I visited a builder of greenhouse trolleys who sells to tomato and pepper growers. His customers walk the rows to inspect plants and take samples, and can't find the people for it. He wants a six-axis collaborative arm with a camera and gripper head, supplied on the trolley's deck, about 300 a year. Price matters, but this is a middle-class product: a failure in the row costs him more than a dearer part.

**Work**
- Reach 630 mm, from shoulder axis to tool axis. Payload 3 kg at the tool flange, besides the head; full load at full stretch is rare.
- Every joint turns at 150°/s or more. It serves both sides of the path without turning the trolley.
- It returns to a view within 0.5 mm.
- The gripper takes fruit up to 60 mm, and holds a stalk against a 15 N pull.
- Arm and head together weigh at most 16 kg.

**Surroundings**
- Warm, wet air, mist and splashes: IP54.
- Pickers share the path, so contact forces must suit ISO/TS 15066.
- The trolley gives 48 V at 10 A from below the deck, and has its own controller and stop button. If the supply fails while the arm stands still, the flange may sink by no more than 15 mm.

**Fits**
- Deck space is 520 x 800 mm, held by M8 bolts on a 460 x 740 mm rectangle.
- The frame also offers four M10 bolts from below on a 150 mm square, centred 20 mm along the deck from the rectangle's middle. Their pads may sit up to 15 mm lower than the deck's seats; the height is ours to settle.
- His service stands take an arm on four M6 on a 132 mm circle, with two 6 mm pins 140 mm apart.
- Growers swap heads, so the tool flange follows ISO 9409-1-50-4-M6.

---

**What 3 kg does to each joint**

The worst pose is a level, stretched arm with the wrist turned so that the flange lies furthest out: 530 + √(100² + 90²) = 665 mm from the shoulder. Payload and a 1.1 kg head give 4.1 x 9.81 x 0.665 = 27 N·m. The links add about 33 N·m by my mass estimates, so the shoulder holds about 60 N·m. The same sum gives about 28 N·m at the elbow and 8 N·m at the first wrist joint. The base axis is vertical and only accelerates the load.

**An arm with an offset wrist**

A lift column with a swinging arm would need fewer strong joints. But its guide would carry the same 27 N·m from the tool on a long open track, in mist, and a sliding track is harder to seal than a turning seam. I choose six turning joints: 285 mm upper arm, 245 mm forearm and 100 mm between the last wrist axes, which makes 630 mm.

A wrist with three crossing axes is easier to compute, but needs a fork with special drives. Setting the wrist axes 100 mm apart lets one 76 mm housing serve three times. The price is that wrist 2 runs 113 mm beside the base axis, which the controller has to allow for.

**One drive cartridge in three sizes**

A planetary gear with 5 arcminutes of play would let the tool swing 0.9 mm at 630 mm, beyond the 0.5 mm allowed. I take bought strain wave gears, 101:1, each with its own crossed roller bearing. Frameless motors drive them, at 70% efficiency:

- Base and shoulder, size 20: 1.05 x 101 x 0.7 = 74 N·m from the motor; the gear limits it to 64 N·m.
- Elbow, size 17: 35 N·m from the motor, rated 31 N·m.
- Wrists, size 14: 18 N·m from the motor, rated 10 N·m.

A size 17 gear in the shoulder would be past its 31 N·m rating with the links alone. At 180°/s the rotors turn at 3030 rpm. The base's bearing should take 187 N·m of tilt against the shoulder drive's 107 N·m peak; catalogue values need checking before ordering.

Motor carriers, shafts and flanges are turned. The output flanges are 7075 and the carriers 6061. Each drive has an encoder on the motor and one on the output, so wind-up in the gear can be measured.

**Housings and tubes**

At 1800 housings a year in three sizes, milling from solid is wasteful: a shoulder housing needs a block of about 4.4 kg. I cast them in A356-T6 with a core, and machine the seats and holes. Each is two barrels meeting square, cut off at 45° and closed by a moulded PC-ABS cap. That opening gives a straight driver access along both axes. In shoulder and elbow, two cast webs tie the gear's seat ring to the walls. I estimate ±39 MPa in the shoulder's casting at rated torque, still to be tested.

The links are aluminium tubes, 70 and 65 mm outside with 3 mm walls, bonded over 20 mm onto turned collars. The shoulder's 107 N·m peak bends the upper tube and puts about 107,000 / (π x 32² x 19) = 1.8 MPa on its bond. A keyway broached through each tube sets both ends parallel.

**Holding without current**

A friction brake must be pulled open against its whole clamping force. For the shoulder that is five springs of 22 N, 110 N in all. Instead a 4 mm pin drops between the four arms of a star on the rotor, and its solenoid, which pulls 1.4 N, has only a 0.25 N spring to beat once the motor has eased the star off the pin.

A rigid star would overload the gear when caught at speed, so it slips between friction linings. Slip is 0.2 N·m a spring: 5 x 0.2 x 101 = 101 N·m at the shoulder, 61 at the elbow and 20 at the wrists, above gravity and below each gear's peak.

If the pin lands on an arm, the rotor turns up to 90° before the next arm meets it, which is 0.89° at the joint. If shoulder, elbow and wrist 1 all sink that far, the flange drops 0.0156 x (665 + 380 + 135) = 18 mm, and some slip follows. That misses the 15 mm asked. More arms would shorten the drop, but at full speed the 64° gap between them already passes in 3.5 ms, in which the 3 g pin falls only about 0.5 mm. So before release, shoulder and elbow each need a second pin, half an arm's spacing off the first, which cuts the drop to 0.0078 x (665 + 380) + 0.0156 x 135 = 10 mm but plugs or the heat pad stand in all four places that would suit it, so the board of these two joints has to be laid out anew; wrist 1's board has no room left. Gravity uses up 60 of the shoulder's 101 N·m, so slip could still double that: the motors must also damp the fall without supply, through a circuit, still to be worked out, that shorts their windings, and the sinking has to be measured within 15 mm.

**Wires through turning joints**

Slip rings would allow endless turning, but add six sets of wearing contacts in wet air. One turn each way serves both sides of the path. The supply and a CAN pair run through an 8 mm bore on each axis as thin, loose PTFE wires. As far as the elbow, three AWG24 pairs share the current, 3.3 A each at 10 A. Rubber grommets in small bridges hold the bundle on the axis, so the plugs feel no twist.

Shoulder and elbow lifting the full load at 150°/s draw (60 + 28) x 2.62 / 0.6 = 384 W, or 8 A, plus 0.6 A for the head. At 180°/s the sum passes 10 A even before the other joints move, so the controller must limit it.

**A head that comes off whole**

An adapter stays on the ISO flange, and four M4 screws and one plug release the head. Mount, fingers and electronics box are printed in PETG: at 300 a year each they can change with the crop, without new moulds.

Sliding jaws would need guides that collect sap. I use two hinged fingers, geared together. The 1.5 N·m servo works through 24/15 teeth; less a tenth for friction, that gives about 2 N·m, or 14 N at each tip. Fully open, the tips are 92 mm apart. A stalk lies in the groove between two rubber strips on each tip. Soft cups take fruit, with the servo turned down to 4 N.

**Feet on a thin deck**

Two millimetres of sheet keep the deck light but give an M6 bolt only two turns of thread. A 10 mm steel plate beneath takes the base bolts and the frame's M10 bolts, so the arm's moment bypasses the sheet. The M10 pads therefore sit 10 mm below the deck's seats. The deck is laser-cut and bent, with a 20 mm rim, drains in the corners and a chamfered slot for the cables.

**Keeping mist out**

A moulded rubber band with a greased lip covers each turning seam. Foam gaskets close the caps, lip seals and O-rings keep the grease in, and the boards are to be varnished.

**Build and service**

Cartridges are built and their brakes set on the bench. Collars are screwed to empty housings from inside, and one to the forearm's bend, then the tubes are bonded on. Buses are laid while the links are open, and drives slide in from their output ends. Base, forearm and wrists follow, the caps go on after the joints' wiring, and the head comes last.

The elbow parts from outside, by ten screws under its band. Every other drive comes out only after its neighbours are removed. I chose that for smooth, closed seams; whether it suits his service is an open question to the buyer.

**Check against the brief**

- Reach: met, 630 mm.
- Payload: not shown yet, as the margins are thin and rest on estimated masses: about 60 of 64 N·m at the shoulder, 28 of 31 at the elbow, 8 of 10 at wrist 1. A load centred well ahead of the flange uses up this margin. Before release the links must be weighed; a joint past its rating needs lighter links or a larger gear.
- Speed: 180°/s by design, to be confirmed from the motors' curves on 48 V. Among pickers, contact forces rule out the 150°/s asked at full stretch; the buyer has to be asked if slower will do.
- Both sides of the path: met, base ±360°.
- Return within 0.5 mm: to be tested.
- Fruit of 60 mm: met, 92 mm opening.
- Stalk pull: 2 x 14 x 0.6 = 17 N with an assumed friction of 0.6; to be tested.
- Mass: met, 13 + 1.1 = 14.1 kg of 16 kg, by estimate.
- IP54: to be tested.
- Contact forces: missed at 150°/s and full stretch. At 1.65 m/s, head and load alone hit a chest with 1.65 x √(25,000 x 3.7) = 500 N; ISO/TS 15066 allows 280 N. The controller must slow every axis among pickers, by limits still to be worked out and tested. Contact is sensed from motor current.
- Supply: to be tested with the controller, which has to keep the sum of the axes within 10 A. The stop button is to ramp the drives down before the supply is cut.
- Sinking at standstill: missed, about 18 mm before the pins catch, and slip could double it.
- Deck, frame, stand and tool interfaces: met, with a 520 x 800 mm deck, M8 on 460 x 740 mm, M10 on 150 mm with pads 10 of 15 mm lower, M6 on 132 mm with pins 140 mm apart, and ISO 9409-1-50-4-M6.
- Price: not costed; quotes are still needed.

Weak spots remain. The shoulder gear's nominal life is based on 52 N·m, so long work at full stretch shortens it; the life at real duty must be worked out. If power fails while the full load is lowered at full speed, the shoulder runs on by an estimated 30°. That could strike a picker, so the controller limits the shoulder's lowering speed in every row open to pickers, as no sensor on the arm looks out for people; the limit has to be found by test before release, and makes work among pickers slower. There are no hard stops in the arm's joints, and their encoders read the same after a full turn. To save the wires from overtwisting, they need stops or a count of turns that outlasts a power failure. With this head upright, the controller keeps wrist 2 between -50° and +227°, clear of wrist 1. The model still has only one pin each in shoulder and elbow, and lacks the damping without supply.

design.py (build123d, millimetres) builds the pieces and their assembly, and ends with product, the parts list, where each made piece names the folder of its shop programs. Its other words: bodies: what moves as one, the first standing still; joins: how the copies of a body hold; joints: a tree, each at 0 in the pose drawn; holds_by: the pair that keeps a setting, or hand, or load; stops: copies that meet at the end of a range; couples: gears, screws, belts and cables; order: each copy with the way it comes from, and how far; show: about six seconds of the product at work; stands: false if it is held, hung or bolted down; mounted: what a wall, door or bench holds; part_of: the larger machine; yearly: how many are made in a year; spec: the ratings, loads, sizes and flows of such a product; drives: what moves each axis; tools: tool points with their payload; unit: two parts of one bought reducer or screw; harnesses: wires and cables with their ends, holds and runs, cut to length; tolerances: datums, sizes and fits that matter, by piece. Part 1 of 4:

FILE: design.py
"""Six-axis collaborative arm (3 kg, 630 mm) with a camera and gripper head, on the deck of a greenhouse trolley."""

import math
from collections import defaultdict, namedtuple

from build123d import *


# ---- Links and pose
SHOULDER_HEIGHT = 150  # J2 above the deck
UPPER_ARM, FOREARM = 285, 245
BEND_SEAM = 59  # elbow seam to the forearm's axis
FLANGE_OUT = 90  # J5's axis to the tool face
UPPER_RISE, FORE_RISE, WRIST_LEAN = 19.5, 35, 10  # degrees, parked
ELBOW_RANGE, JOINT_RANGE, JOINT_SPEED = 160, 360, 180
RATIO = 101  # flexspline held, circular spline driving

# ---- Fits and holes
LEAD, BREAK = 0.5, 0.3  # lead-in chamfer, broken edge
SLIP, BOND, PRESS = 0.04, 0.06, 0.02  # off or on a shaft's diameter
BEARING_GRIP, CAM_PLAY = 0.01, 0.02
CASTING_SLIP = 0.1  # off what enters a housing and carries no bearing
SPRING_PRESS = 0.2  # how far a spring washer reaches into what it presses
PITCH = {2: 0.4, 2.5: 0.45, 3: 0.5, 4: 0.7, 5: 0.8, 6: 1, 8: 1, 10: 1.5}  # M8 is the connectors' fine thread
CLEAR = {2.5: 2.9, 3: 3.4, 4: 4.5, 6: 6.6, 8: 9}
CAP_HEAD = {2.5: (4.5, 2), 3: (5.5, 2.5), 4: (7, 3), 6: (10, 5), 8: (13, 6)}  # ISO 4762: head, key
BUTTON_HEAD = {3: (5.7, 2), 5: (9.5, 3), 6: (10.5, 4)}  # ISO 7380
DRILL_POINT = 0.3  # of the diameter, 118 degrees

# ---- What all six joints share
BEARING_BORE, BEARING_OD, BEARING_W = 17, 26, 5  # 6803
BEARING_SPLIT = 20
WASHER_HIGH, WAVE_OD = 1.4, 25.6  # wave washer at work
FRONT_SEAL, REAR_SEAL = (17, 23, 3), (22, 28, 4)  # shaft, outside, width
SHAFT_BORE, CAM_SEAT, STAR_SEAT, STAR_FLATS, STAR_SHOULDER = 13.5, 19, 20, 18, 24
CLUTCH_D, CLUTCH_T, LINING_T, CUT_PLAY = 32, 1, 1, 0.3  # the brake star slips between the linings of two keyed steel washers
SPRING_BORE, SPRING_T, SPRING_HIGH = 20.6, 0.25, 1.6  # the clutch's nested wave springs, 3 high when free
SHIM_D, SHIM_T = 28, 0.5  # DIN 988, chosen from 0.1 to 1.3 to set the slip
CIRCLIP_GROOVE, CIRCLIP_T, CIRCLIP_OD = 19, 1.2, 24  # DIN 471, 20 x 1.2
GROOVE_W, GROOVE_LAND = 1.3, 1.8
SLEEVE_BEARING, SLEEVE_SPLIT = (10, 15, 4), 13.2  # 6700
SLEEVE_OD, SLEEVE_ID, SLEEVE_END = 12, 8, 11
STAR_T, STAR_TIP, STAR_ARM, STAR_ARMS = 1, 46, 6, 4
PIN_RADIUS, PIN_ANGLE = 22, 135  # the brake's pin
SOLENOID_D, SOLENOID_L, SOLENOID_NOSE, PLUNGER, BRAKE_OHMS = 11, 14, 8, 6, 96
PIN_D, PIN_OUT, PIN_STROKE, STEM_D, KNOB_T = 4, 9.4, 2, 3, 1.5
HUB_D, HUB_H, PORT_HOLE = 26, 5, 28  # the output flange's hub and its way through the next link
KEY_W, KEY_L, KEY_SUNK, KEY_ROOM = 2, 6, 1.2, 1  # DIN 6885 A, in the wave generator
O_RING_CORD, O_RING_GROOVE = 1, (1.5, 0.75)  # wide and deep: squeezed 25 %, filled 70 %
SEAT_STOCK, LINK_WASHER = 1.5, (3.2, 6, 0.5)  # the links' screws bear on hardened washers, on a seat that is faced out of the cast wall
PILOT = 1.5  # depth of the gear's registers
CARRIER_WALL, CARRIER_FLOOR = 4.5, 5
SHIELD_SPIGOT, SHIELD_T, SHIELD_BOSS, SHIELD_HOLE = 2, 4, 30, 21.5
LEAD_SLOT = 14  # the motor's leads leave toward -y
POST = 7  # end shield to board
BRIDGE_T, BRIDGE_ARM, EYE_SLIT, GROMMET_HOLE, GROMMET_LIP = 2, 7, 2, 6, 1
BUS_GROMMETS = {"Arm bus grommet": 3.2, "Wrist bus grommet": 2.4}  # bores that grip the bundles
BOARD_T, BOARD_HOLE = 1.6, 12
HEAT_PAD, HEAT_PAD_X = (10, 16, 6.5), 28  # from the large board's transistors to the end shield
TIE_SLOT, TIE_BAR = (4, 1.6), 3  # a cable tie goes through the slot and round the bar of board beside it
RING_BORE, RING_D, RING_T, RING_HUB = 14, 29, 1.5, (17, 3.5)  # encoder rings of 32 and 31 pole pairs, poles 1.28 wide
MASTER_TRACK, TRACK_STEP, READER_GAP = 32 * 2 * 1.28 / math.pi, 3.6, 1.3  # iC-MU: a chip 0.9 high, 0.4 from its ring
READER_RADIUS = (MASTER_TRACK - TRACK_STEP) / 2
SET_SCREW_ANGLE = 225
DOWEL_D, DOWEL_L = 3, 8
LINK_SLOT = 0.6  # radial play of the dowel that clocks a link
KEEPER_GRIP = 6.5  # under the heads of the screws that keep the output flange on its gear

# ---- Housings and caps
SEAM_GAP = 0.5
BLEND = 4  # the web in a housing's inside corner starts this far beyond the barrel
SEAT_WEB_R = 7  # ends of the window between the seat ring's two webs
CAP_PROUD, GASKET_T, GASKET_SEATED = 0.4, 1.5, 1
CROWN_TILT = 20
CROWN_X, CROWN_FOOT, CROWN_TOP, CROWN_HIGH = -0.2, 0.79, 0.62, 0.13  # in housing radii
CAP_SCREW_ANGLE, CAP_POCKET, CAP_FLOOR, CAP_DRAIN, SCOOP_SHIFT = 30, 7.4, 1.6, (10, 4), 2
BOSS_FLAT, BOSS_NOTCH, BOSS_ROOM = 18, 13, 0.2  # for the cap's side bosses: flats on the seat ring, notches in the wrist's motor carrier
LIMITER_D, LIMITER_FLANGE, CAP_SEAL_T, CAP_SEAL_SEATED = 4.5, (7, 0.5), 0.5, 0.4  # under each cap screw
CAP_HOLE, LIMITER_L = LIMITER_D + 0.2, CAP_FLOOR + CAP_SEAL_SEATED + LIMITER_FLANGE[1]
TRIM_W, TRIM_FREE = 1.5, 1.9  # black ring between a housing and a collar
BAND_WALL, BAND_FOOT, BAND_STRETCH, LIP_PRESS, SHROUD_GAP = 4, 2, 0.5, 0.4, 0.3  # the band's section
MARK_L, MARK_W, MARK_DEEP = 4, 1.5, 0.6  # zero marks beside the bands


class Size:
    """One size of joint. Its frame: the origin where its axis meets the next link's, +z toward the cap, +x toward the side port."""

    def __init__(self, **sizes):
        self.__dict__.update(sizes)
        self.r = self.d / 2
        self.mouth = self.seam - self.band / 2  # where the white ends, on both axes
        self.port_face = self.seam + self.band / 2 - SEAM_GAP
        self.ring_r = self.r - self.wall + 0.5
        self.ring_top = self.seat + self.ring_h
        self.flex_back = self.seat - self.carrier_flange
        self.flex_front = self.flex_back - self.flex_t
        self.spline_back = self.flex_front - self.roller_w
        self.spline_front = self.spline_back - self.spline_w
        self.out = self.spline_front - self.flange_t  # the face that the next link is screwed to
        self.flange_d = self.spline_d + 6
        self.port_floor = 2 * self.seam + self.out
        self.port_back = self.port_floor - self.port_t - SEAT_STOCK
        self.port_hole, self.screw_seat = self.link_pcd - 12, self.link_pcd + 8
        self.band_seat = self.d - 2 * BAND_WALL
        self.carrier_d = self.stator + 2 * CARRIER_WALL
        self.floor = self.flex_back - PILOT + CARRIER_FLOOR
        self.stack_z = self.floor + 1 + self.winding
        self.winding_top = self.stack_z + self.stack + self.winding
        self.star_z = self.winding_top + 3.3
        self.spring_z = self.star_z - LINING_T - CLUTCH_T - SPRING_HIGH - (self.springs - 1) * SPRING_T
        self.shim_z = self.spring_z - SHIM_T
        self.circlip_z = self.star_z + STAR_T + LINING_T + CLUTCH_T
        self.key_z = self.spline_front + 1 + KEY_L / 2
        self.front_ring, self.rear_ring = self.teeth_d + (1 if self.gear == 14 else 2), self.spline_d + 2  # bores of the gear's O-rings
        self.front_bearing = self.spline_front - BEARING_W
        self.front_seal = self.front_bearing - WASHER_HIGH - 0.1 - FRONT_SEAL[2]
        self.rear_bearing = self.circlip_z + CIRCLIP_T + GROOVE_LAND
        self.carrier_end = self.rear_bearing + BEARING_W - SHIELD_T
        self.shield_top = self.carrier_end + SHIELD_T
        self.board_z = self.shield_top + POST
        self.board_top = self.board_z + BOARD_T
        self.ring_z = self.board_top + READER_GAP
        self.bridge_z = self.board_top + self.bridge_post
        self.shaft_end = self.board_z - READER_GAP - RING_T - 0.2
        self.post_top = self.bridge_z + BRIDGE_T + self.cap_post


# plugs: bus by the port, CAN by the sleeve, motor, Hall sensors, brake; pairs: supply by the sleeve; branch: fused supply of the wrists; hold: where the bus from the port is held
Board = namedtuple("Board", "name d posts notch plugs pairs branch hold")
LARGE_BOARD = Board("Large", 76, [(12, 24), (12, -24), (-24, -11)], 29, [(23, 18.5), (-24, -20), (-1, -22), (-13, -22), (-19, 2)],
                    [(-10, 29), (-3, 20.5), (4, 30.5)], [(-30, -3.3), (-30, 6.3)], (32, 0))
SMALL_BOARD = Board("Small", 58, [(13, 16), (13, -16), (-20, -6)], 23.5, [(0.4, 20), (-4.7, -18.6), (3.8, -18.8), (-13, -17), (-20, 1.8)],
                    [(20, 6), (20, -4.2)], [], (21.2, 17.4))  # it passes the housing's register on its cartridge

# In each: the skin in the first line; housing, gear and motor in the others
SHOULDER = Size(name="Shoulder", d=110, seam=67, band=6, rim=12, crown=0.86, cap_wall=2.4, scoop=20, marks=[180],
                wall=5, seat=-24.5, ring_h=7.5, port_t=7, flange_t=12, carrier_flange=5.5, bridge_post=20, cap_post=12, flat=0.4, board=LARGE_BOARD,
                gear=20, gear_d=90, gear_pcd=84, gear_screws=12, gear_start=15, gear_screw=35, teeth_d=50, roller_pcd=70, roller_w=17.5, flex_t=3,
                spline_d=70, spline_w=8.5, link_pcd=62, divisions=16, link_start=0, keepers=[135, 225], link_screw=25, rated=64, peak=107, springs=5,
                stator=70, stack=15, winding=5, stator_bore=51, rotor_bore=40, stator_rim=2, motor_nm=1.05, phase_amps=7.5)
ELBOW = Size(name="Elbow", d=100, seam=62, band=6, rim=9, crown=0.87, cap_wall=2.4, scoop=18, marks=[0],
             wall=5, seat=-23, ring_h=8, port_t=8, flange_t=11, carrier_flange=6, bridge_post=20, cap_post=12, flat=0.4, board=LARGE_BOARD,
             gear=17, gear_d=80, gear_pcd=74, gear_screws=12, gear_start=15, gear_screw=35, teeth_d=42, roller_pcd=60, roller_w=16.5, flex_t=3,
             spline_d=60, spline_w=7, link_pcd=54, divisions=20, link_start=9, keepers=[117, 153, 207, 243], link_screw=25, rated=31, peak=70, springs=3,
             stator=60, stack=10, winding=4.5, stator_bore=43, rotor_bore=33, stator_rim=1.8, motor_nm=0.5, phase_amps=3.8)
WRIST = Size(name="Wrist", d=76, seam=50, band=5, rim=1, crown=0.93, cap_wall=2, scoop=16, marks=[],
             wall=4, seat=-18, ring_h=8, port_t=5, flange_t=10, carrier_flange=4, bridge_post=12, cap_post=5, flat=1, board=SMALL_BOARD,
             gear=14, gear_d=70, gear_pcd=64, gear_screws=8, gear_start=0, gear_screw=30, teeth_d=35, roller_pcd=50, roller_w=15, flex_t=2.5,
             spline_d=50, spline_w=6, link_pcd=44, divisions=12, link_start=15, keepers=[105, 285], link_screw=20, rated=10, peak=28, springs=1,
             stator=50, stack=8, winding=4, stator_bore=35, rotor_bore=26, stator_rim=1.6, motor_nm=0.25, phase_amps=1.8)
SIZES = [SHOULDER, SHOULDER, ELBOW, WRIST, WRIST, WRIST]
AIR_GAP, SLOTS, POLES = 0.6, 18, 20
GEAR_ROOM = 0.4  # round the gear, on the diameter

# ---- Tubes, collars and the forearm's bend
UPPER_TUBE_D, FORE_TUBE_D = 70, 65
TUBE_WALL, TUBE_SKIM, TUBE_LAP = 3, 0.5, 20
KEYWAY_DEEP = 1.5  # in each tube, for a dowel in either collar
COLLAR_H, WRIST_COLLAR_H, SKIRT_H = 17, 12, 6.5
BEND_RADIUS, BEND_END = 54, 56
BEND_WALL, BEND_LIP, BEND_LIP_D, BEND_WEB = 4, 8, 92, 9
BEND_PILOT, BEND_PCD, BEND_SCREWS, COLLAR_FLOOR = 30, 44, 8, 5
COUPLING_D, COUPLING_SCREWS, COUPLING_HEAD_R = 80, 10, 42.5
DRIVE_PIN, DRIVE_PIN_R, BEND_THROAT, BEND_LEDGE = (5, 12), 35.5, 62, 7  # the dowel that carries the elbow's torque into the bend
NOTCH, NOTCH_CORNER = 11, 2.5
LIP_ROOM = 3  # depth of the recess for the bend's lip in the elbow housing

# ---- Base and deck
FOOT_D, FOOT_H, CONE_H, BASE_WALL = 156, 13, 60, 5
BOLT_PCD, POCKET_R, POCKET_FLARE = 132, 8, 18
BASE_PIN_X, BASE_PIN_D, BASE_PIN_DEEP, BASE_SLOT = 70, 6, 9, 1.5  # one pin stands in a hole, the other in a slot
SOCKET_Y, SOCKET_Z, SOCKET_HOLE, SOCKET_FLANGE, SOCKET_SCREWS, SOCKET_T = -80, 24, 23, 31, 24, 2.5
BOSS_FRONT, BOSS_BACK, BOSS_Y = (38, 44), (49, 57), -52  # width and height at each end
PLUG_D, PLUG_L, PLUG_LATCH, PLUG_BUTTON = 26, 56, 6, 18
DECK_W, DECK_NEAR, DECK_FAR, DECK_RIM, DECK_T = 520, -420, 380, 20, 2
DECK_BEND, DECK_CORNER, DECK_SEAM, DECK_DRAIN = 2, 4.5, 0.3, 3  # the rims meet above a drain in each corner
RIM_HOLES, RIM_HOLE_Z, RIM_HOLE_D = (-66, 42), 9, 5
SLOT, SLOT_Y, DECK_BOLT_IN = (115, 45), -167, 30
BACKING, BACKING_T, FRAME_BOLTS = 180, 10, 150
DECK = BACKING_T + DECK_T
MAIN_CABLE_D, EARTH_RING_T = 11, 1
COIL_AT, COIL, STRAP_ANGLE, STRAP_W, STRAP_T = (166, 2), (76, 108), 65, 22, 1.2  # the coil's middle and half axes
COIL_TURNS = [[(-6, 17), (-9, 17), (-35, 6), (-9, 6)], [(-11.5, 7), (-6, 6), (-14, 6), (3, 6)], [(0, 7), (6, 6), (15, 6), (6, 18)], [(11.5, 7), (5, 18), (20, 17), (-2, 27)], [(6, 17)]]
MAIN_CABLE_L = [436, 510, 550, 635, 620, 435]  # from the plug to the strap, round each turn, and on to the slot
CABLE_IN = [(13, -168, 25), (44, -176, 29), (76, -152, 35), (120, -89, 36), (163, -37, 34), (200, 23, 30), (214, 68, 24)]
CABLE_OUT = [(170, 121, 26), (131, 100, 30), (103, 41, 30), (82, -42, 29), (67, -105, 20), (50, -142, 10), (22, -166, 5)]
EARTH_WAY = [(0, 105, 10), (-12, 175, 3), (-45, 210, 3), (-75, 201, 3), (-101, 155, 3), (-112, 87, 3), (-110, 36, 3), (-92, -16, 3), (-62, -78, 3), (-43, -127, 4), (-38, -150, 4)]

# ---- Tool flange, ISO 9409-1-50-4-M6
ISO_D, ISO_PCD, ISO_RECESS, ISO_DEPTH, ISO_PIN = 63, 50, 31.5, 6, 6
TOOL_END, TOOL_ROOM, TOOL_RIM, TOOL_SPIGOT, TOOL_PCD = 80, 62, 3.5, 2, 69.5
TOOL_SOCKET_Z = 71
TOOL_BOARD_D, TOOL_BOARD_HOLE, TOOL_BOARD_FLAT, TOOL_POST, TOOL_POST_R = 60, 12, 22, 5, 22
TOOL_PLUGS, TOOL_TIE_X = [(-23.5, 0), (14, -16.5)], -10.5

# ---- Head. Its frame: the origin on the tool face, +z along the tool, +y up
PLATE_W, PLATE_TOP, PLATE_BOTTOM, PLATE_T, PLATE_CORNER, PLATE_SPIGOT = 74, 40, -70, 10, 11, 4
ADAPTER_T, ADAPTER_BOTTOM, STEP_PLAY = 4, -37, 0.2  # the head is built on the bench and goes on an adapter, which lies in a step of its plate
HEAD_SCREWS = [(x, y) for x in (-30, 30) for y in (-30, 30)]
HEAD_DOWELS, HEAD_DOWEL_D, HEAD_SLOT = [(-26, 1), (26, 1)], 4, 1
BLOCK_TOP, BLOCK_FRONT, BLOCK_WALL = -19, 52, 2.4
BLOCK_WINDOW = (-27, 12, 18, 48)  # x from, x to, z from, z to
PANE_T, PANE_LAP = 1.5, 1.4  # the dark pane behind that window
BLOCK_SCREWS, BLOCK_SCREW_Z = [(x, y) for x in (-32, 32) for y in (-65, -24)], 6.6
HEAD_BOARD, HEAD_BOARD_AT, HEAD_BOARD_SCREWS = (52, 42), (-1, -44.5, 45), [(-22, -17), (-22, 17), (22, -17)]
GROMMETS, GROMMET_Z = (-37, -47, -57), 40
HEAD_PLUGS, GRIPPER_PLUG, GRIPPER_ENTRY = [(11, -7.8), (11, 2.5), (11, 13.4)], (1.8, 15.5), (2, -57)
MOUNT_W, MOUNT_TOP, MOUNT_FRONT, MOUNT_FOOT = 62, 27, 62, 6.6
MOUNT_SCREWS = [(x, y) for x in (-26, 26) for y in (-7, 9)]
CASE_W, CASE_BOTTOM, CASE_TOP, CASE_FRONT, CASE_WALL, LID_T = 76, -18, 20, 124, 2.5, 1.5
CASE_FLOOR, CASE_CORNER, CASE_POST, LID_GASKET, LID_SEATED = 4.3, 3.5, 6.5, 1, 0.8
SERVO, SERVO_END, SERVO_BOSS, SERVO_BOSS_H, SERVO_SHAFT, SERVO_FLAT, SERVO_OUT = (46.5, 28.5, 34), 11.25, 10, 2, 6, 2.5, 11
SERVO_SCREWS, SERVO_GRIP = [(x, y) for x in (-32, 8) for y in (-11, 11)], 1.8
TONGUE_W, TONGUE_T, TAB_W, TAB_BACK = 38, 8, 40, 40
TAB_SCREWS = [(x, z) for x in (-13, 13) for z in (46, 56)]
MODULE, FINGER_TEETH, PINION_TEETH, PINION_SHIFT, GEAR_W, BACKLASH, END_PLAY = 1, 24, 15, 0.3, 8, 0.1, 0.2
GEAR_Y = CASE_BOTTOM - END_PLAY - GEAR_W
PIVOT_X, PIVOT_Z, PIVOT_D, PIVOT_L = MODULE * FINGER_TEETH / 2, 138, 5, 35
FINGER_BORE, GEAR_BORE = PIVOT_D + 0.1, 7  # the gears run on lined bushes
IDLER_Z, PINION_LEAN = PIVOT_Z - MODULE * FINGER_TEETH, 360 / FINGER_TEETH
PINION_REACH = MODULE * ((FINGER_TEETH + PINION_TEETH) / 2 + PINION_SHIFT)
PINION_X, PINION_Z = PIVOT_X + PINION_REACH * math.sin(math.radians(PINION_LEAN)), IDLER_Z - PINION_REACH * math.cos(math.radians(PINION_LEAN))
PINION_BEARING, PINION_SPLIT, PINION_SHOULDER, BEARING_RELIEF = (12, 18, 4), 15.6, (13, 0.3), (16.5, 0.4)  # 6701
GEAR_TURN = 90 / FINGER_TEETH  # a quarter of a tooth, so that one gear serves either finger
FINGER_DOWELS, FINGER_DOWEL_R, FINGER_DOWEL_L = (60, 180, 300), 6.5, 14
GEAR_POSITION, FINGER_POSITION = 0.03, 0.06  # true position of those dowels' holes, so that all three go in
CHEEK_D = 23
FINGER_OPEN, FINGER_SCREW = 37, 7  # open, the tips are 92 apart
PAD, PAD_T, PAD_GROOVE = (9, 3.5), 1, 2  # a stalk lies in the groove between two strips
CUP, CUP_TOE, CUP_FACE = (9, 16, 2), 30, 21  # soft rings for the fruit; toed in, they stand parallel on one of 67
KNUCKLE, KNUCKLE_FRONT, KNEE, KNEE_FRONT, TIP, TIP_BACK, TIP_FRONT = (-33, -8), 154, (-9, 5), 162, (-7, 3), 205, 216
GRIPPER_SOCKET = (-30.5, 111)
BUMPER, BUMPER_AT, BUMPER_HOLE = (12, 10, 2), (28.5, -6, CASE_FRONT), (3, 2)
CAMERA, CAMERA_AT = (78, 24, 22), (-20, 39, 40)
CAMERA_SCREWS = [(x, PLATE_TOP + 5) for x in (-13, 7)]  # a driver passes over the head plate
SENSOR, SENSOR_AT, SENSOR_SCREWS, SENSOR_LEAD_Z = (50, 10, 44), (0, -38.5, 76), (-19, 19), 113
BRACKET_BOTTOM, BRACKET_SCREW_X = -49, 11
COVER_X, COVER_BACK, COVER_BOTTOM, COVER_ROOM = (-4, 30), 76.5, -32, 1
COVER_SCREWS, COVER_DOWEL, COVER_GRIP = [(1, 81), (1, 96), (18, 81)], (9.5, 81), 10
LEAD_D, GRIPPER_LEAD_D = 3.5, 4.5
CLIP_AT = (38, 9, 14)  # the camera lead's clip

X, Y, Z = Vector(1, 0, 0), Vector(0, 1, 0), Vector(0, 0, 1)
UP = (Align.CENTER, Align.CENTER, Align.MIN)
DOWN = (Align.CENTER, Align.CENTER, Align.MAX)


# ================================================================ Sketches and holes

def polar(r, angle, z=0):
    return Vector(r * math.cos(math.radians(angle)), r * math.sin(math.radians(angle)), z)


def spaced(count, start=0):
    return [start + 360 * k / count for k in range(count)]


def facing(at, way):
    """A place whose +z points the given way."""
    return Plane(Vector(at), z_dir=Vector(way)).location


def chamfered(corners):
    """The half section of a turned piece as (diameter, z); a third number at a corner is its chamfer."""
    points = []
    for k, corner in enumerate(corners):
        here = Vector(corner[0] / 2, corner[1])
        ends = [here + (Vector(c[0] / 2, c[1]) - here).normalized() * corner[2] for c in (corners[k - 1], corners[(k + 1) % len(corners)])] if len(corner) > 2 else [here]
        points += [(2 * p.X, p.Y) for p in ends]
    return points


def shape(points, plane=Plane.XY, radius=0):
    """A polygon that faces along its plane's normal, with its corners rounded."""
    turn = sum(a[0] * b[1] - a[1] * b[0] for a, b in zip(points, points[1:] + points[:1]))
    with BuildSketch(plane) as sketch:
        Polygon(*points[::1 if turn > 0 else -1], align=None)
        if radius:
            fillet(sketch.vertices(), radius)
    return sketch.sketch


def half_section(profile):
    return shape([(d / 2, z) for d, z in profile], Plane.XZ)


def ring_section(inside, outside, z0, z1):
    return half_section([(inside, z0), (outside, z0), (outside, z1), (inside, z1)])


def block(xs, ys, zs, mode=Mode.ADD):
    """A box from its limits."""
    with Locations(tuple(sum(v) / 2 for v in (xs, ys, zs))):
        Box(*(abs(b - a) for a, b in (xs, ys, zs)), mode=mode)


Bore = namedtuple("Bore", "at along d depth kind thread", defaults=(0,))  # kind: drill, flat, ream or tap


def drilled(at, along, d, depth, kind="drill"):
    return Bore(Vector(at), Vector(along), d, depth, kind)


def tapped(at, along, d, thread):
    """Drilled four pitches deeper than its thread."""
    return Bore(Vector(at), Vector(along), d, thread + 4 * PITCH[d], "tap", thread)


def cut_holes(holes):
    """Takes the holes out of the part that is being built."""
    tools = []
    for h in holes:
        core = h.d - PITCH[h.d] if h.thread else h.d
        steps = [(h.d, h.thread), (core, h.thread)] if h.thread else []
        with BuildPart() as tool:
            revolve(half_section([(0, 0), (h.d, 0), *steps, (core, h.depth), (0, h.depth + (h.kind != "flat") * DRILL_POINT * core)]), Axis.Z)
        tools.append(facing(h.at, h.along) * tool.part)
    for tool in tools:
        add(tool, mode=Mode.SUBTRACT)


def turned(profile, holes=()):
    with BuildPart() as piece:
        revolve(half_section(profile), Axis.Z)
        cut_holes(holes)
    return piece.part


def output_angles(j):
    """The gear's output threads as catalogued: 8 on 12 divisions at size 14, 16 on 20 at size 17, 16 on 16 at size 20."""
    return [a for a in spaced(j.divisions, j.link_start) if j is SHOULDER or a % 90 != 45]


def link_angles(j):
    """The next link's screws, and its dowel. The other threads, at shoulder and elbow those where the seat ring would stand in the driver's way, keep the output flange on."""
    return [a for a in output_angles(j) if a not in j.keepers], 45 + (j is SHOULDER) * 180 / j.divisions


def link_holes(j, face):
    """Screw holes of a link that sits on an output; face is its floor, with +z toward the gear."""
    return [drilled(face.from_local_coords(polar(j.link_pcd / 2, a)), -face.z_dir, CLEAR[3], j.port_t + 1) for a in link_angles(j)[0]]


def link_slot(j, face, inset=0):
    """The recess alone centres a link. The dowel stands in this radial slot and only clocks it, so the two fits can't bind."""
    with BuildSketch(face) as slot, PolarLocations(j.link_pcd / 2, 1, link_angles(j)[1]):
        SlotCenterToCenter(LINK_SLOT, DOWEL_D + SLIP - 2 * inset)
    return slot.sketch


def cut_link_slot(j, face):
    extrude(link_slot(j, face), amount=-j.port_t - 1, mode=Mode.SUBTRACT)


def gear_places(j, z):
    return [polar(j.gear_pcd / 2, a, z) for a in spaced(j.gear_screws, j.gear_start)]


def carrier_dowel(j, z):
    """Between two of the gear's screws; it clocks the cartridge in its housing."""
    return polar(j.gear_pcd / 2, j.gear_start + 2.5 * 360 / j.gear_screws, z)


def cut_zero_mark(r, angle, z):
    """A short groove in a barrel, from the end face at z."""
    with BuildSketch(Plane(polar(r - MARK_DEEP, angle, z), Z, polar(1, angle))) as mark:
        SlotOverall(2 * MARK_L, MARK_W)
    extrude(mark.sketch, amount=2 * MARK_DEEP, mode=Mode.SUBTRACT)


# ================================================================ Housings, caps and bands

def elbow_body(r, blend, length):
    """Two barrels that meet square, with a slanted web across the inside corner."""
    mitre = Plane((0, 0, 0), x_dir=Y, z_dir=X + Z)
    with BuildPart() as back:
        with Locations((0, 0, -blend)):
            Cylinder(r, blend + r + 1, align=UP)
        split(bisect_by=Plane.YZ, keep=Keep.BOTTOM)
        split(bisect_by=mitre, keep=Keep.BOTTOM)
        mirror(about=mitre)
    with BuildPart() as body:
        with BuildSketch(Plane.XY.offset(-blend)):
            Circle(r)
            Rectangle(r, 2 * r, align=(Align.MAX, Align.CENTER), mode=Mode.SUBTRACT)
        extrude(amount=blend * math.sqrt(2), dir=(X + Z).normalized())
        split(bisect_by=Plane.YZ.offset(blend), keep=Keep.BOTTOM)
        extrude(shape([(0, -blend), (blend, 0), (0, 0)], Plane.XZ), amount=r, both=True)
        add(back.part)
        with Locations(Plane(-Z * blend, X, -Z), Plane(X * blend, -Z, X)):
            Cylinder(r, length - blend, align=UP)
    return body.part


def housing_room(j, length):
    return elbow_body(j.r - j.wall, j.r + BLEND - j.wall * (math.sqrt(2) - 1), length)


def rim_plane(j, lift=0):
    """The slanted face that the cap closes; its x runs up the slope."""
    offset = j.rim + lift * math.sqrt(2)
    return Plane((-offset / 2, 0, offset / 2), x_dir=X + Z, z_dir=Z - X)


def port_plane(j):
    return Plane((j.port_floor, 0, 0), x_dir=Z, z_dir=X)


def cap_screw_places(j):
    """Where the cap's two side bosses bear on the seat ring, and the way out."""
    return [(polar(j.ring_r - j.flat, a, j.seat + j.ring_h / 2), polar(1, a)) for a in (180 - CAP_SCREW_ANGLE, 180 + CAP_SCREW_ANGLE)]


def housing_holes(j):
    return [*(tapped(p, Z, 3, j.ring_h) for p in gear_places(j, j.seat)), *(tapped(at, -out, 3, j.ring_r - j.carrier_d / 2) for at, out in cap_screw_places(j)),
            drilled(carrier_dowel(j, j.seat), Z, DOWEL_D, j.ring_h, "ream")]


def mouth_profile(j):
    """What is bored from the output end: room for the gear, its seat, and the H7 register of the motor carrier."""
    room, lip = j.gear_d + GEAR_ROOM, BEND_LIP_D + 2 * SEAM_GAP
    start = [(lip, -j.mouth), (lip, LIP_ROOM - j.mouth), (room, LIP_ROOM - j.mouth)] if j is ELBOW else [(room, -j.mouth)]
    return chamfered([(0, -j.mouth), *start, (room, j.seat), (j.carrier_d, j.seat, BREAK), (j.carrier_d, j.ring_top), (0, j.ring_top)])


def recess_profile(j):
    """The H7 recess for an output flange and the way for its hub, from the floor at z = 0. Behind the wall, the screws' seat is faced parallel to that floor"""
    deep = j.port_face - j.port_floor
    return [(0, -j.port_t - SEAT_STOCK), (j.screw_seat, -j.port_t - SEAT_STOCK), (j.screw_seat, -j.port_t), (j.port_hole, -j.port_t), (j.port_hole, 0),
            (j.flange_d, 0), (j.flange_d, deep - LEAD), (j.flange_d + 2 * LEAD, deep), (0, deep)]


def seat_webs(j):
    """At shoulder and elbow they carry the gear's tilting moment from the seat ring into the side walls and the port's wall. The window between them leaves the screws' seat free."""
    angle = math.degrees(math.acos((j.port_back - SEAT_WEB_R) / (j.ring_r + SEAT_WEB_R)))
    centre = polar(j.ring_r + SEAT_WEB_R, angle)
    on_ring, on_wall = polar(j.ring_r, angle), centre + X * SEAT_WEB_R
    with BuildSketch(Plane.XY.offset(j.seat)) as webs:
        with BuildLine():
            ThreePointArc(on_ring, centre + Y * SEAT_WEB_R, on_wall)
            Polyline(on_wall, (j.port_back, j.r), (0, j.r), (0, j.ring_r))
            RadiusArc((0, j.ring_r), on_ring, j.ring_r)
        make_face()
        mirror(about=Plane.XZ)
    return webs.sketch


def make_housing(j):
    recess = turned(recess_profile(j))
    with BuildPart() as room:
        add(housing_room(j, j.mouth + 1))
        split(bisect_by=Plane.YZ.offset(j.port_back), keep=Keep.BOTTOM)
        if j is not WRIST:
            extrude(seat_webs(j), amount=j.ring_h, dir=Z, mode=Mode.SUBTRACT)
    with BuildPart() as housing:
        add(elbow_body(j.r, j.r + BLEND, j.mouth))
        split(bisect_by=rim_plane(j), keep=Keep.BOTTOM)
        with Locations(facing(X * j.mouth, X)):
            Cylinder(j.band_seat / 2, j.port_face - j.mouth, align=UP)
        add(room.part, mode=Mode.SUBTRACT)
        with Locations((0, 0, j.seat)):  # seat ring
            Cylinder(j.ring_r, j.ring_h, align=UP)
        revolve(half_section(mouth_profile(j)), Axis.Z, mode=Mode.SUBTRACT)
        add(port_plane(j) * recess, mode=Mode.SUBTRACT)
        with Locations(*(Plane(at, Z, out) for at, out in cap_screw_places(j))):  # flats for the cap's bosses
            Box(j.ring_h, BOSS_FLAT, 2 * j.flat, align=UP, mode=Mode.SUBTRACT)
        for angle in j.marks:
            cut_zero_mark(j.r, angle, -j.mouth)
        cut_holes(housing_holes(j) + link_holes(j, port_plane(j)))
        cut_link_slot(j, port_plane(j))
    return housing.part


def oval(plane, along, across, shift=0):
    with BuildSketch(plane) as outline:
        with BuildLine():
            for start in (0, 180):
                EllipticalCenterArc((shift, 0), along, across, start_angle=start, arc_size=180)
        make_face()
    return outline.sketch


def rim_outline(j, lift, inset):
    plane = rim_plane(j, lift)
    return oval(plane, (j.r + plane.origin.X) * math.sqrt(2) + CAP_PROUD - 1.25 * inset, j.r + CAP_PROUD - inset, 0.2 * inset)


def cap_body(j, inset=0):
    """From the slanted rim up to a tilted, chamfered crown; with inset, the room inside it."""
    tilt = math.radians(CROWN_TILT)
    crown = Plane((CROWN_X * j.r, 0, j.crown * j.r), x_dir=(math.cos(tilt), 0, math.sin(tilt)), z_dir=(-math.sin(tilt), 0, math.cos(tilt)))
    foot, top = CROWN_FOOT * j.r - 0.9 * inset, CROWN_TOP * j.r - 0.35 * inset
    sections = [rim_outline(j, GASKET_SEATED, inset), oval(crown.offset(-0.55 * inset), foot, foot), oval(crown.offset(CROWN_HIGH * j.r - inset), top, top)]
    halves = [s.edges().sort_by(Axis.Y) for s in sections]
    flanks = [Face.make_surface_from_curves(a, b) for lower, upper in zip(halves, halves[1:]) for a, b in zip(lower, upper)]
    return Solid(Shell([sections[0].face(), *flanks, sections[-1].face()]))


def cap_seats(j):
    """The four screw seats: the face that bears, with +z outward."""
    return [*(Plane(at, Z, out) for at, out in cap_screw_places(j)), *(Plane((*p, j.post_top), Y * p[1], Z) for p in j.board.posts[:2])]


def cap_room(j):
    """The inside, less the bosses; those on the side run up into the flank, so that the core draws along the joint's axis."""
    with BuildPart() as rib:
        extrude(shape([(-12, 4), (-4, 0.1), (j.d, -0.015 * j.d), (j.d, 4)], Plane.XZ), amount=10, both=True)
        extrude(shape([(-12, -5.5), (j.d, -5.5 - 0.02 * j.d), (j.d, 5.5 + 0.02 * j.d), (-12, 5.5)]), amount=5, both=True, mode=Mode.INTERSECT)
    with BuildPart() as room:
        add(cap_body(j, j.cap_wall))
        mouth = room.faces().filter_by(rim_plane(j))[0]
        fillet(room.edges().filter_by(GeomType.ELLIPSE) - mouth.edges(), j.cap_wall)  # the crown's inside corners
        for seat in cap_seats(j)[:2]:
            add(seat * rib.part, mode=Mode.SUBTRACT)
        for seat in cap_seats(j)[2:]:
            with BuildSketch(seat):
                SlotCenterPoint((CAP_DRAIN[0] / 2, 0), (0, 0), CAP_POCKET + 3)
            extrude(amount=12, taper=-6, mode=Mode.SUBTRACT)
    return room.part


def cap_scoops(j, reach=10):
    """The pockets of the two side screws; they run out along the barrel, further toward the crown, and open toward -x, the way of the mould's slide."""
    scoops = []
    for seat in cap_seats(j)[:2]:
        deep = j.wall + j.flat - CAP_PROUD
        lean = (deep - CAP_FLOOR) / 3
        wide = oval(Plane(seat.offset(deep).origin + Z * SCOOP_SHIFT - seat.y_dir * math.copysign(lean, seat.y_dir.X), Z, seat.z_dir), j.scoop / 2 + 1, CAP_POCKET / 2 + lean)
        with BuildPart() as scoop:
            loft([oval(seat.offset(CAP_FLOOR), CAP_POCKET / 2, CAP_POCKET / 2), wide], ruled=True)
            extrude(wide, amount=reach, dir=-X)
        scoops.append(scoop.part)
    return scoops


def cap_wells(j, reach=12):
    """The pockets and holes of the two screws in the crown, each with a notch that drains it over the chamfer."""
    with BuildPart() as well:
        revolve(half_section([(0, 0), (CAP_HOLE, 0), (CAP_HOLE, CAP_FLOOR), (CAP_POCKET, CAP_FLOOR), (CAP_POCKET + reach / 15, CAP_FLOOR + reach), (0, CAP_FLOOR + reach)]), Axis.Z)
        with BuildSketch(Plane.XY.offset(CAP_FLOOR)):
            SlotCenterPoint((CAP_DRAIN[0] / 2, 0), (0, 0), CAP_DRAIN[1])
        extrude(amount=reach, taper=-5)
    return [seat * well.part for seat in cap_seats(j)[2:]]


def cap_holes(j):
    return [drilled(seat.offset(CAP_FLOOR).origin, -seat.z_dir, CAP_HOLE, CAP_FLOOR + 0.5) for seat in cap_seats(j)[:2]]


def make_cap(j):
    hollows = [cap_room(j), *cap_scoops(j), *cap_wells(j)]
    with BuildPart() as cap:
        add(cap_body(j))
        for hollow in hollows:
            add(hollow, mode=Mode.SUBTRACT)
        cut_holes(cap_holes(j))
    return cap.part


def make_cap_limiter():
    """Takes the screw's 830 N to the metal below. The cap feels only the rubber washer under the flange, squeezed by a fifth: about 50 N, 2 MPa."""
    flange, under = LIMITER_FLANGE[0], LIMITER_L - LIMITER_FLANGE[1]
    return turned([(3.2, 0), (LIMITER_D, 0), (LIMITER_D, under), (flange, under), (flange, LIMITER_L), (3.2, LIMITER_L)])


def make_cap_gasket(j):
    flat = lambda inset: rim_plane(j).to_local_coords(rim_outline(j, 0, inset))
    with BuildPart() as gasket:
        extrude(flat(CAP_PROUD), amount=GASKET_T)
        extrude(flat(j.wall - 1), amount=GASKET_T, mode=Mode.SUBTRACT)
    return gasket.part


def seam_band_profile(j):
    """As moulded. Its foot is stretched on the link; behind the shroud a thin greased lip bears on the housing's end with about 10 N, a drag of 0.1 N m."""
    bore, outside, shroud, lip = j.band_seat - BAND_STRETCH, j.d - 0.2, j.band - SHROUD_GAP, j.band + LIP_PRESS
    return [(bore, 0), (outside, 0), (outside, shroud), (j.d - 2, shroud), (j.d - 2.4, BAND_FOOT), (j.d - 5.6, BAND_FOOT), (j.d - 3.4, lip), (j.d - 5.2, lip), (j.d - 7.6, BAND_FOOT), (bore, BAND_FOOT)]


def trim_ring_profile(j):
    """With the bore and width that it has before it is stretched on and squeezed."""
    bore, outside = j.band_seat - BAND_STRETCH, j.d - 0.2
    return [(bore, 0), (outside, 0), (outside, TRIM_FREE), (bore, TRIM_FREE)]


def make_seam_band(j):
    return turned(seam_band_profile(j))


def make_trim_ring(j):
    return turned(trim_ring_profile(j))


# ================================================================ Tubes, collars and the bend

def tube_seat(tube):
    return tube - 2 * TUBE_WALL + TUBE_SKIM


def flare(j, tube, high):
    """A collar's outside from its skirt to the end of the spigot that the tube is bonded on; z = 0 where the white ends."""
    spigot = tube_seat(tube) - 2 * BOND
    return [(j.d, TRIM_W, BREAK), (j.d, SKIRT_H), (tube + 3, high - 3), (tube, high), (spigot, high), (spigot, high + TUBE_LAP, LEAD), (tube - 12, high + TUBE_LAP, LEAD)]


def key_hole(tube, high):
    """For the dowel that runs in the tube's keyway. One keyway serves both collars, and so sets the link's two axes parallel."""
    return drilled((tube_seat(tube) / 2, 0, high + TUBE_LAP - 5), -X, DOWEL_D, 5, "ream")


def collar_size(j):
    return (FORE_TUBE_D, WRIST_COLLAR_H) if j is WRIST else (UPPER_TUBE_D, COLLAR_H)


def collar_profile(j):
    tube, high = collar_size(j)
    face, bore = j.port_floor - j.mouth, j.link_pcd - 8
    return chamfered([(bore, face, LEAD), (j.flange_d - CASTING_SLIP, face, LEAD), (j.flange_d - CASTING_SLIP, TRIM_W), *flare(j, tube, high), (tube - 12, face + 12), (bore, face + 12, LEAD)])


def collar_groove(j):
    """Inside, outside and floor of the groove that takes the port's spigot."""
    return j.flange_d - CASTING_SLIP, j.band_seat + 0.2, j.port_face - j.mouth + 0.2


def collar_holes(j):
    screws, clock = link_angles(j)
    at = lambda a: polar(j.link_pcd / 2, a, j.port_floor - j.mouth)
    return [*(tapped(at(a), Z, 3, 8.5) for a in screws), drilled(at(clock), Z, DOWEL_D, DOWEL_L / 2 + 1, "ream"), key_hole(*collar_size(j))]


def make_collar(j):
    inside, outside, floor = collar_groove(j)
    with BuildPart() as collar:
        revolve(half_section(collar_profile(j)), Axis.Z)
        revolve(ring_section(inside, outside, TRIM_W, floor), Axis.Z, mode=Mode.SUBTRACT)
        cut_holes(collar_holes(j))
    return collar.part


def bend_collar_profile():
    bore, pilot, seat = BEND_PILOT - 6, BEND_PILOT - SLIP, ELBOW.band_seat
    return chamfered([(bore, -4, LEAD), (pilot, -4, LEAD), (pilot, 0), (seat, 0, BREAK), (seat, TRIM_W), *flare(ELBOW, FORE_TUBE_D, COLLAR_H),
                      (FORE_TUBE_D - 12, COLLAR_FLOOR), (bore, COLLAR_FLOOR, LEAD)])


BEND_DOWEL = polar(BEND_PCD / 2, 180 / BEND_SCREWS)


def bend_collar_holes():
    return [*(drilled(polar(BEND_PCD / 2, a), Z, CLEAR[4], COLLAR_FLOOR) for a in spaced(BEND_SCREWS)), drilled(BEND_DOWEL, Z, DOWEL_D, COLLAR_FLOOR + 1, "ream"), key_hole(FORE_TUBE_D, COLLAR_H)]


def make_bend_collar():
    return turned(bend_collar_profile(), bend_collar_holes())


UPPER_TUBE_L = UPPER_ARM - SHOULDER.mouth - ELBOW.mouth - 2 * COLLAR_H
FORE_TUBE_L = FOREARM - BEND_END - WRIST.mouth - COLLAR_H - WRIST_COLLAR_H


def tube_profile(d, length):
    seat, bore, deep = tube_seat(d), d - 2 * TUBE_WALL, TUBE_LAP + 1
    return chamfered([(seat, 0, LEAD), (d, 0), (d, length), (seat, length, LEAD), (seat, length - deep), (bore, length - deep - 1), (bore, deep + 1), (seat, deep)])


def keyway_reach(d):
    return tube_seat(d) / 2 + KEYWAY_DEEP


def make_tube(d, length):
    with BuildPart() as tube:
        revolve(half_section(tube_profile(d, length)), Axis.Z)
        block((0, keyway_reach(d)), (-DOWEL_D / 2, DOWEL_D / 2), (0, length), Mode.SUBTRACT)
    return tube.part


BEND_TO_ELBOW = ELBOW.seam + BEND_SEAM
BEND_MOUTH = -BEND_END - BEND_LIP
BEND_SHOULDER = ELBOW.port_t - ELBOW.out - BEND_TO_ELBOW


def bend_body(r):
    """A quarter turn from the elbow's axis (-z) to the forearm's (+x)."""
    with BuildPart() as body:
        with BuildSketch(Plane.XY.offset(-BEND_RADIUS)):
            Circle(r)
        revolve(axis=Axis((BEND_RADIUS, 0, -BEND_RADIUS), Y), revolution_arc=90)
        with Locations(Plane(-Z * BEND_RADIUS, X, -Z), Plane(X * BEND_RADIUS, -Z, X)):
            Cylinder(r, BEND_END - BEND_RADIUS, align=UP)
    return body.part


def bend_room():
    with BuildPart() as room:
        add(bend_body(ELBOW.r - BEND_WALL))
        split(bisect_by=Plane.XY.offset(BEND_SHOULDER + BEND_LEDGE), keep=Keep.TOP)
        split(bisect_by=Plane.YZ.offset(BEND_END - BEND_WEB), keep=Keep.BOTTOM)
    return room.part


def bend_end_holes():
    at = Plane(X * BEND_END, Z, X).from_local_coords
    return [*(tapped(at(polar(BEND_PCD / 2, a)), -X, 4, BEND_WEB) for a in spaced(BEND_SCREWS)), drilled(at(BEND_DOWEL), -X, DOWEL_D, DOWEL_L / 2 + 1, "ream")]


def drive_pin_hole(z, along):
    """In bend and coupling, on the side away from the forearm."""
    return drilled((-DRIVE_PIN_R, 0, z), along, DRIVE_PIN[0], DRIVE_PIN[1] / 2 + 1.5, "ream")


def bend_lip_holes():  # under the elbow's band
    return [drilled(polar(COUPLING_HEAD_R, a, -BEND_SEAM), -polar(1, a), CLEAR[3], 4) for a in spaced(COUPLING_SCREWS)]


def make_forearm_bend():
    with BuildPart() as bend:
        add(bend_body(ELBOW.r))
        with Locations((0, 0, BEND_MOUTH)):
            Cylinder(BEND_LIP_D / 2, BEND_LIP, align=UP)
        add(bend_room(), mode=Mode.SUBTRACT)
        top = BEND_SHOULDER + BEND_LEDGE
        revolve(half_section([(0, BEND_MOUTH), (COUPLING_D + 2 * LEAD, BEND_MOUTH), (COUPLING_D, BEND_MOUTH + LEAD), (COUPLING_D, BEND_SHOULDER),
                              (BEND_THROAT, BEND_SHOULDER), (BEND_THROAT, top), (0, top)]), Axis.Z, mode=Mode.SUBTRACT)
        with Locations(facing(X * BEND_END, -X)):
            Cylinder(BEND_PILOT / 2, BEND_WEB, align=UP, mode=Mode.SUBTRACT)
            Cone(BEND_PILOT / 2 + LEAD, BEND_PILOT / 2, LEAD, align=UP, mode=Mode.SUBTRACT)
        with BuildSketch(Plane.XY.offset(BEND_MOUTH)), PolarLocations(COUPLING_HEAD_R + NOTCH / 2, COUPLING_SCREWS):  # room for the screws' heads
            RectangleRounded(NOTCH, NOTCH, NOTCH_CORNER)
        extrude(amount=BEND_LIP, mode=Mode.SUBTRACT)
        cut_holes([*bend_end_holes(), *bend_lip_holes(), drive_pin_hole(BEND_SHOULDER, Z)])
    return bend.part

def coupling_profile():  # in the elbow's frame
    j, front = ELBOW, -BEND_MOUTH - BEND_TO_ELBOW
    back, outside = j.out - j.port_t, COUPLING_D - SLIP
    return chamfered([(PORT_HOLE, back, LEAD), (outside, back, LEAD), (outside, front, BREAK), (j.flange_d, front, LEAD), (j.flange_d, j.out), (PORT_HOLE, j.out, LEAD)])


def coupling_holes():
    radial = [tapped(polar(COUPLING_D / 2, a, -ELBOW.seam), -polar(1, a), 3, 7.5) for a in spaced(COUPLING_SCREWS)]
    return [*link_holes(ELBOW, Plane.XY.offset(ELBOW.out)), *radial, drive_pin_hole(ELBOW.out - ELBOW.port_t, Z)]


def make_elbow_coupling():
    with BuildPart() as coupling:
        revolve(half_section(coupling_profile()), Axis.Z)
        cut_holes(coupling_holes())
        cut_link_slot(ELBOW, Plane.XY.offset(ELBOW.out))
    return coupling.part


# ================================================================ Base and deck

BASE_NECK = SHOULDER_HEIGHT - 2 * SHOULDER.seam + SHOULDER.mouth
BASE_TOP = BASE_NECK + SHOULDER.band - SEAM_GAP
BASE_FLOOR = SHOULDER_HEIGHT + SHOULDER.out
POCKET_ANGLES = [*spaced(4, 45), 90]  # four bolts, and the earth screw at the back


def base_body():
    with BuildPart() as body:
        revolve(half_section([(0, 0), (FOOT_D, 0), (FOOT_D - 0.6, FOOT_H), (SHOULDER.d + 0.8, CONE_H), (SHOULDER.d, BASE_NECK), (0, BASE_NECK)]), Axis.Z)
        fillet([e for e in body.edges().filter_by(GeomType.CIRCLE) if abs(e.center().Z - CONE_H) < 0.1], 8)
        fillet([e for e in body.edges().filter_by(GeomType.CIRCLE) if abs(e.center().Z - FOOT_H) < 0.1], 3)
        ends = []
        for y, (wide, high) in ((SOCKET_Y, BOSS_FRONT), (BOSS_Y, BOSS_BACK)):
            with BuildSketch(Plane.XZ.offset(-y), mode=Mode.PRIVATE) as end:
                Trapezoid(wide + 3, high, 88, align=(Align.CENTER, Align.MIN))
                fillet(end.vertices().group_by(Axis.Y)[-1], 3)
            ends.append(end.sketch)
        loft(ends, ruled=True)
    return body.part


def base_room():
    """The hollow under the base, less the bosses of bolts, pins and socket"""
    roof = BASE_FLOOR - SHOULDER.port_t - SEAT_STOCK
    inside = lambda d: d - 2 * BASE_WALL
    with BuildPart() as room:
        revolve(half_section([(0, 0), (inside(FOOT_D), 0), (inside(FOOT_D) - 1, FOOT_H - 2), (inside(SHOULDER.d), CONE_H - 1), (inside(SHOULDER.d) - 1, roof), (0, roof)]), Axis.Z)
        for angle in POCKET_ANGLES:
            extrude(pocket_outline(angle, BASE_WALL - 1), amount=CONE_H + 4, taper=-2, mode=Mode.SUBTRACT)
        with Locations((BASE_PIN_X, 0), (-BASE_PIN_X, 0)):
            Cone(7, 9, CONE_H - 10, align=UP, mode=Mode.SUBTRACT)
        extrude(shape([(SOCKET_Y + 12, 0), (SOCKET_Y + 13, 25), (SOCKET_Y, 25), (SOCKET_Y, 0)], Plane.YZ), amount=30, both=True, mode=Mode.SUBTRACT)
    return room.part


def pocket_outline(angle, grow=0):
    """A bolt's pocket: round behind the bolt, flaring toward the rim."""
    r, centre = POCKET_R + grow, polar(BOLT_PCD / 2, angle)
    sides = [centre + polar(r, angle + s * (90 + POCKET_FLARE)) for s in (1, -1)]
    with BuildSketch() as outline:
        with BuildLine():
            ThreePointArc(sides[0], centre - polar(r, angle), sides[1])
            Polyline(sides[1], sides[1] + polar(22, angle - POCKET_FLARE), sides[0] + polar(22, angle + POCKET_FLARE), sides[0])
        make_face()
    return outline.sketch


def socket_screw_places():
    return [Vector(x * SOCKET_SCREWS / 2, SOCKET_Y, SOCKET_Z + z * SOCKET_SCREWS / 2) for x in (-1, 1) for z in (-1, 1)]


def base_holes():
    return [*(drilled(polar(BOLT_PCD / 2, a), Z, CLEAR[6], FOOT_H) for a in POCKET_ANGLES[:4]),
            tapped(polar(BOLT_PCD / 2, POCKET_ANGLES[4]), Z, 5, FOOT_H + 2),
            drilled((-BASE_PIN_X, 0, 0), Z, BASE_PIN_D, BASE_PIN_DEEP, "ream"),
            drilled((0, SOCKET_Y, SOCKET_Z), Y, SOCKET_HOLE, 24, "flat"),
            *(tapped(p, Y, 3, 7) for p in socket_screw_places()),
            *link_holes(SHOULDER, Plane.XY.offset(BASE_FLOOR))]


def make_base():
    room, recess = base_room(), turned(recess_profile(SHOULDER))
    with BuildPart() as base:
        add(base_body())
        with Locations((0, 0, BASE_NECK)):
            Cylinder(SHOULDER.band_seat / 2, BASE_TOP - BASE_NECK, align=UP)
        add(room, mode=Mode.SUBTRACT)
        add(Pos(0, 0, BASE_FLOOR) * recess, mode=Mode.SUBTRACT)
        for angle in POCKET_ANGLES:
            extrude(Pos(0, 0, FOOT_H) * pocket_outline(angle), amount=CONE_H, mode=Mode.SUBTRACT)
        with BuildSketch(), Locations((BASE_PIN_X, 0)):
            SlotCenterToCenter(BASE_SLOT, BASE_PIN_D + SLIP)
        extrude(amount=BASE_PIN_DEEP, mode=Mode.SUBTRACT)
        cut_holes(base_holes())
        cut_link_slot(SHOULDER, Plane.XY.offset(BASE_FLOOR))
        chamfer([e for e in base.edges().filter_by(Plane.XY) if all(math.dist((abs(p.X), p.Y, p.Z), (BASE_PIN_X, 0, 0)) < 4 for p in (e @ 0, e @ 0.5))], LEAD)
        cut_zero_mark(SHOULDER.r, 270, BASE_NECK)
    return base.part


DECK_BOLTS = [(s * (DECK_W / 2 - DECK_BOLT_IN), y) for s in (-1, 1) for y in (DECK_NEAR + DECK_BOLT_IN, DECK_FAR - DECK_BOLT_IN)]


def deck_holes():
    return [*((*p, CLEAR[8]) for p in DECK_BOLTS), *((*tuple(polar(BOLT_PCD / 2, a))[:2], 7) for a in POCKET_ANGLES[:4]), *((x, 0, 7) for x in (-BASE_PIN_X, BASE_PIN_X))]


def make_deck():
    outer, length = DECK_BEND + DECK_T, DECK_FAR - DECK_NEAR
    middle = Y * (DECK_FAR + DECK_NEAR) / 2
    with BuildPart() as deck:
        for out, span, run in ((X, DECK_W, length), (Y, length, DECK_W)):
            with BuildSketch(Plane(middle, out, out.cross(Z))) as tray:
                with Locations((0, -DECK_T)):
                    RectangleRounded(span, 3 * DECK_RIM, outer, align=(Align.CENTER, Align.MIN))
                RectangleRounded(span - 2 * DECK_T, 3 * DECK_RIM, DECK_BEND, align=(Align.CENTER, Align.MIN), mode=Mode.SUBTRACT)
                Rectangle(span, 2 * DECK_RIM, mode=Mode.INTERSECT)
            extrude(amount=run / 2 - DECK_CORNER, both=True)
            with BuildSketch(Plane(middle + Z * DECK_DRAIN, out, out.cross(Z))), GridLocations(span - DECK_T, 0, 2, 1):
                Rectangle(DECK_T, DECK_RIM - DECK_DRAIN, align=(Align.CENTER, Align.MIN))
            extrude(amount=run / 2 - DECK_T - DECK_SEAM, both=True)
        outside = lambda e: max(abs(e.center().X) - DECK_W / 2, abs(e.center().Y - middle.Y) - length / 2) > -0.1
        chamfer(deck.edges().filter_by(Axis.Z).group_by(Axis.Z)[-1].filter_by(outside), BREAK)
        chamfer(deck.edges().group_by(Axis.Z)[-1].filter_by(lambda e: e.length > DECK_RIM), BREAK)
        with BuildSketch(), Locations((0, SLOT_Y)):
            SlotOverall(*SLOT)
        extrude(amount=-DECK_T, mode=Mode.SUBTRACT)
        chamfer(deck.edges(Select.LAST).filter_by(Plane.XY), BREAK)  # the cables lie over these edges
        cut_holes([drilled((-DECK_W / 2, y, RIM_HOLE_Z), X, RIM_HOLE_D, DECK_T, "flat") for y in RIM_HOLES])
        with BuildSketch():
            for x, y, d in deck_holes():
                with Locations((x, y)):
                    Circle(d / 2)
        extrude(amount=-DECK_T, mode=Mode.SUBTRACT)
    return deck.part


def backing_holes():
    """Four M10 take the bolts of the trolley's frame from below, so that the arm's moment doesn't pass through the deck's sheet."""
    return [*(tapped((x * FRAME_BOLTS / 2, y * FRAME_BOLTS / 2, BACKING_T), -Z, 10, BACKING_T) for x in (-1, 1) for y in (-1, 1)),
            *(tapped(polar(BOLT_PCD / 2, a, BACKING_T), -Z, 6, BACKING_T) for a in POCKET_ANGLES[:4]),
            *(drilled((x, 0, BACKING_T), -Z, BASE_PIN_D, BACKING_T + 1, "ream") for x in (-BASE_PIN_X, BASE_PIN_X))]


def make_backing_plate():
    with BuildPart() as plate:
        with BuildSketch():
            RectangleRounded(BACKING, BACKING, 12)
        extrude(amount=BACKING_T)
        cut_holes(backing_holes())
    return plate.part


# ================================================================ The drive cartridge, in its joint's frame

def gear_register(j):
    """The recess in the flexspline's flange that centres it on the motor carrier."""
    return j.spline_d - 2


def output_flange_profile(j):
    """The front bearing floats in it, on the wave washer."""
    lip, seat, floor, seal_room = j.spline_front + PILOT, BEARING_OD + PRESS, j.front_bearing - WASHER_HIGH, FRONT_SEAL[1]
    return chamfered([(SLEEVE_END, j.out - HUB_H, BREAK), (HUB_D, j.out - HUB_H, LEAD), (HUB_D, j.out), (j.flange_d - SLIP, j.out, LEAD), (j.flange_d - SLIP, lip, BREAK),
                      (j.spline_d + PRESS, lip, BREAK), (j.spline_d + PRESS, j.spline_front), (seat, j.spline_front, BREAK), (seat, floor),
                      (seal_room, floor, BREAK), (seal_room, j.front_seal), (CAM_SEAT, j.front_seal), (CAM_SEAT, j.front_seal - 1), (SLEEVE_END, j.front_seal - 1)])


def output_flange_holes(j):
    screws, clock = link_angles(j)
    at = lambda a: polar(j.link_pcd / 2, a, j.out)
    return [*(drilled(at(a), Z, CLEAR[3], j.flange_t + PILOT) for a in screws + j.keepers), *(drilled(at(a), Z, 6.5, j.flange_t - KEEPER_GRIP, "flat") for a in j.keepers),
            drilled(at(clock), Z, DOWEL_D, DOWEL_L / 2 + 1, "ream")]


def o_ring_groove(bore, face, way):
    """In a face that lies on the gear, between the grease and the screws."""
    return ring_section(bore, bore + 2 * O_RING_GROOVE[0], face, face + way * O_RING_GROOVE[1])


def make_output_flange(j):
    with BuildPart() as flange:
        revolve(half_section(output_flange_profile(j)), Axis.Z)
        revolve(o_ring_groove(j.front_ring, j.spline_front, -1), Axis.Z, mode=Mode.SUBTRACT)
        cut_holes(output_flange_holes(j))
    return flange.part


def carrier_profile(j):
    front, register, seat, relief = j.flex_back - PILOT, gear_register(j) - SLIP, j.carrier_d - CASTING_SLIP, j.carrier_d - 0.4
    bore, winding_room = j.stator + BOND, j.stator - 2
    return chamfered([(REAR_SEAL[1], front, BREAK), (register, front, BREAK), (register, j.flex_back), (j.gear_d, j.flex_back, BREAK), (j.gear_d, j.seat, 2 * LEAD), (seat, j.seat),
                      (seat, j.ring_top), (relief, j.ring_top + 1), (relief, j.carrier_end, BREAK), (bore, j.carrier_end, BREAK), (bore, j.stack_z), (winding_room, j.stack_z),
                      (winding_room, j.floor), (REAR_SEAL[0] + 2, j.floor), (REAR_SEAL[0] + 2, front + REAR_SEAL[2]), (REAR_SEAL[1], front + REAR_SEAL[2])])


def shield_screw_places(j, z):
    return [polar(j.stator / 2 + 2.1, a, z) for a in (20, 100, 170, 310)]


def carrier_holes(j):
    return [*(drilled(p, Z, CLEAR[3], j.carrier_flange) for p in gear_places(j, j.flex_back)), *(tapped(p, -Z, 2.5, 7) for p in shield_screw_places(j, j.carrier_end)),
            drilled(carrier_dowel(j, j.flex_back), Z, DOWEL_D, j.carrier_flange + 1, "ream")]


def lead_slot(j, z):
    """The way of the motor's leads through carrier wall and end shield."""
    return shape([(-LEAD_SLOT / 2, 2.5 - j.stator / 2), (LEAD_SLOT / 2, 2.5 - j.stator / 2), (LEAD_SLOT / 2, -j.stator / 2 - 10), (-LEAD_SLOT / 2, -j.stator / 2 - 10)], Plane.XY.offset(z), 3)
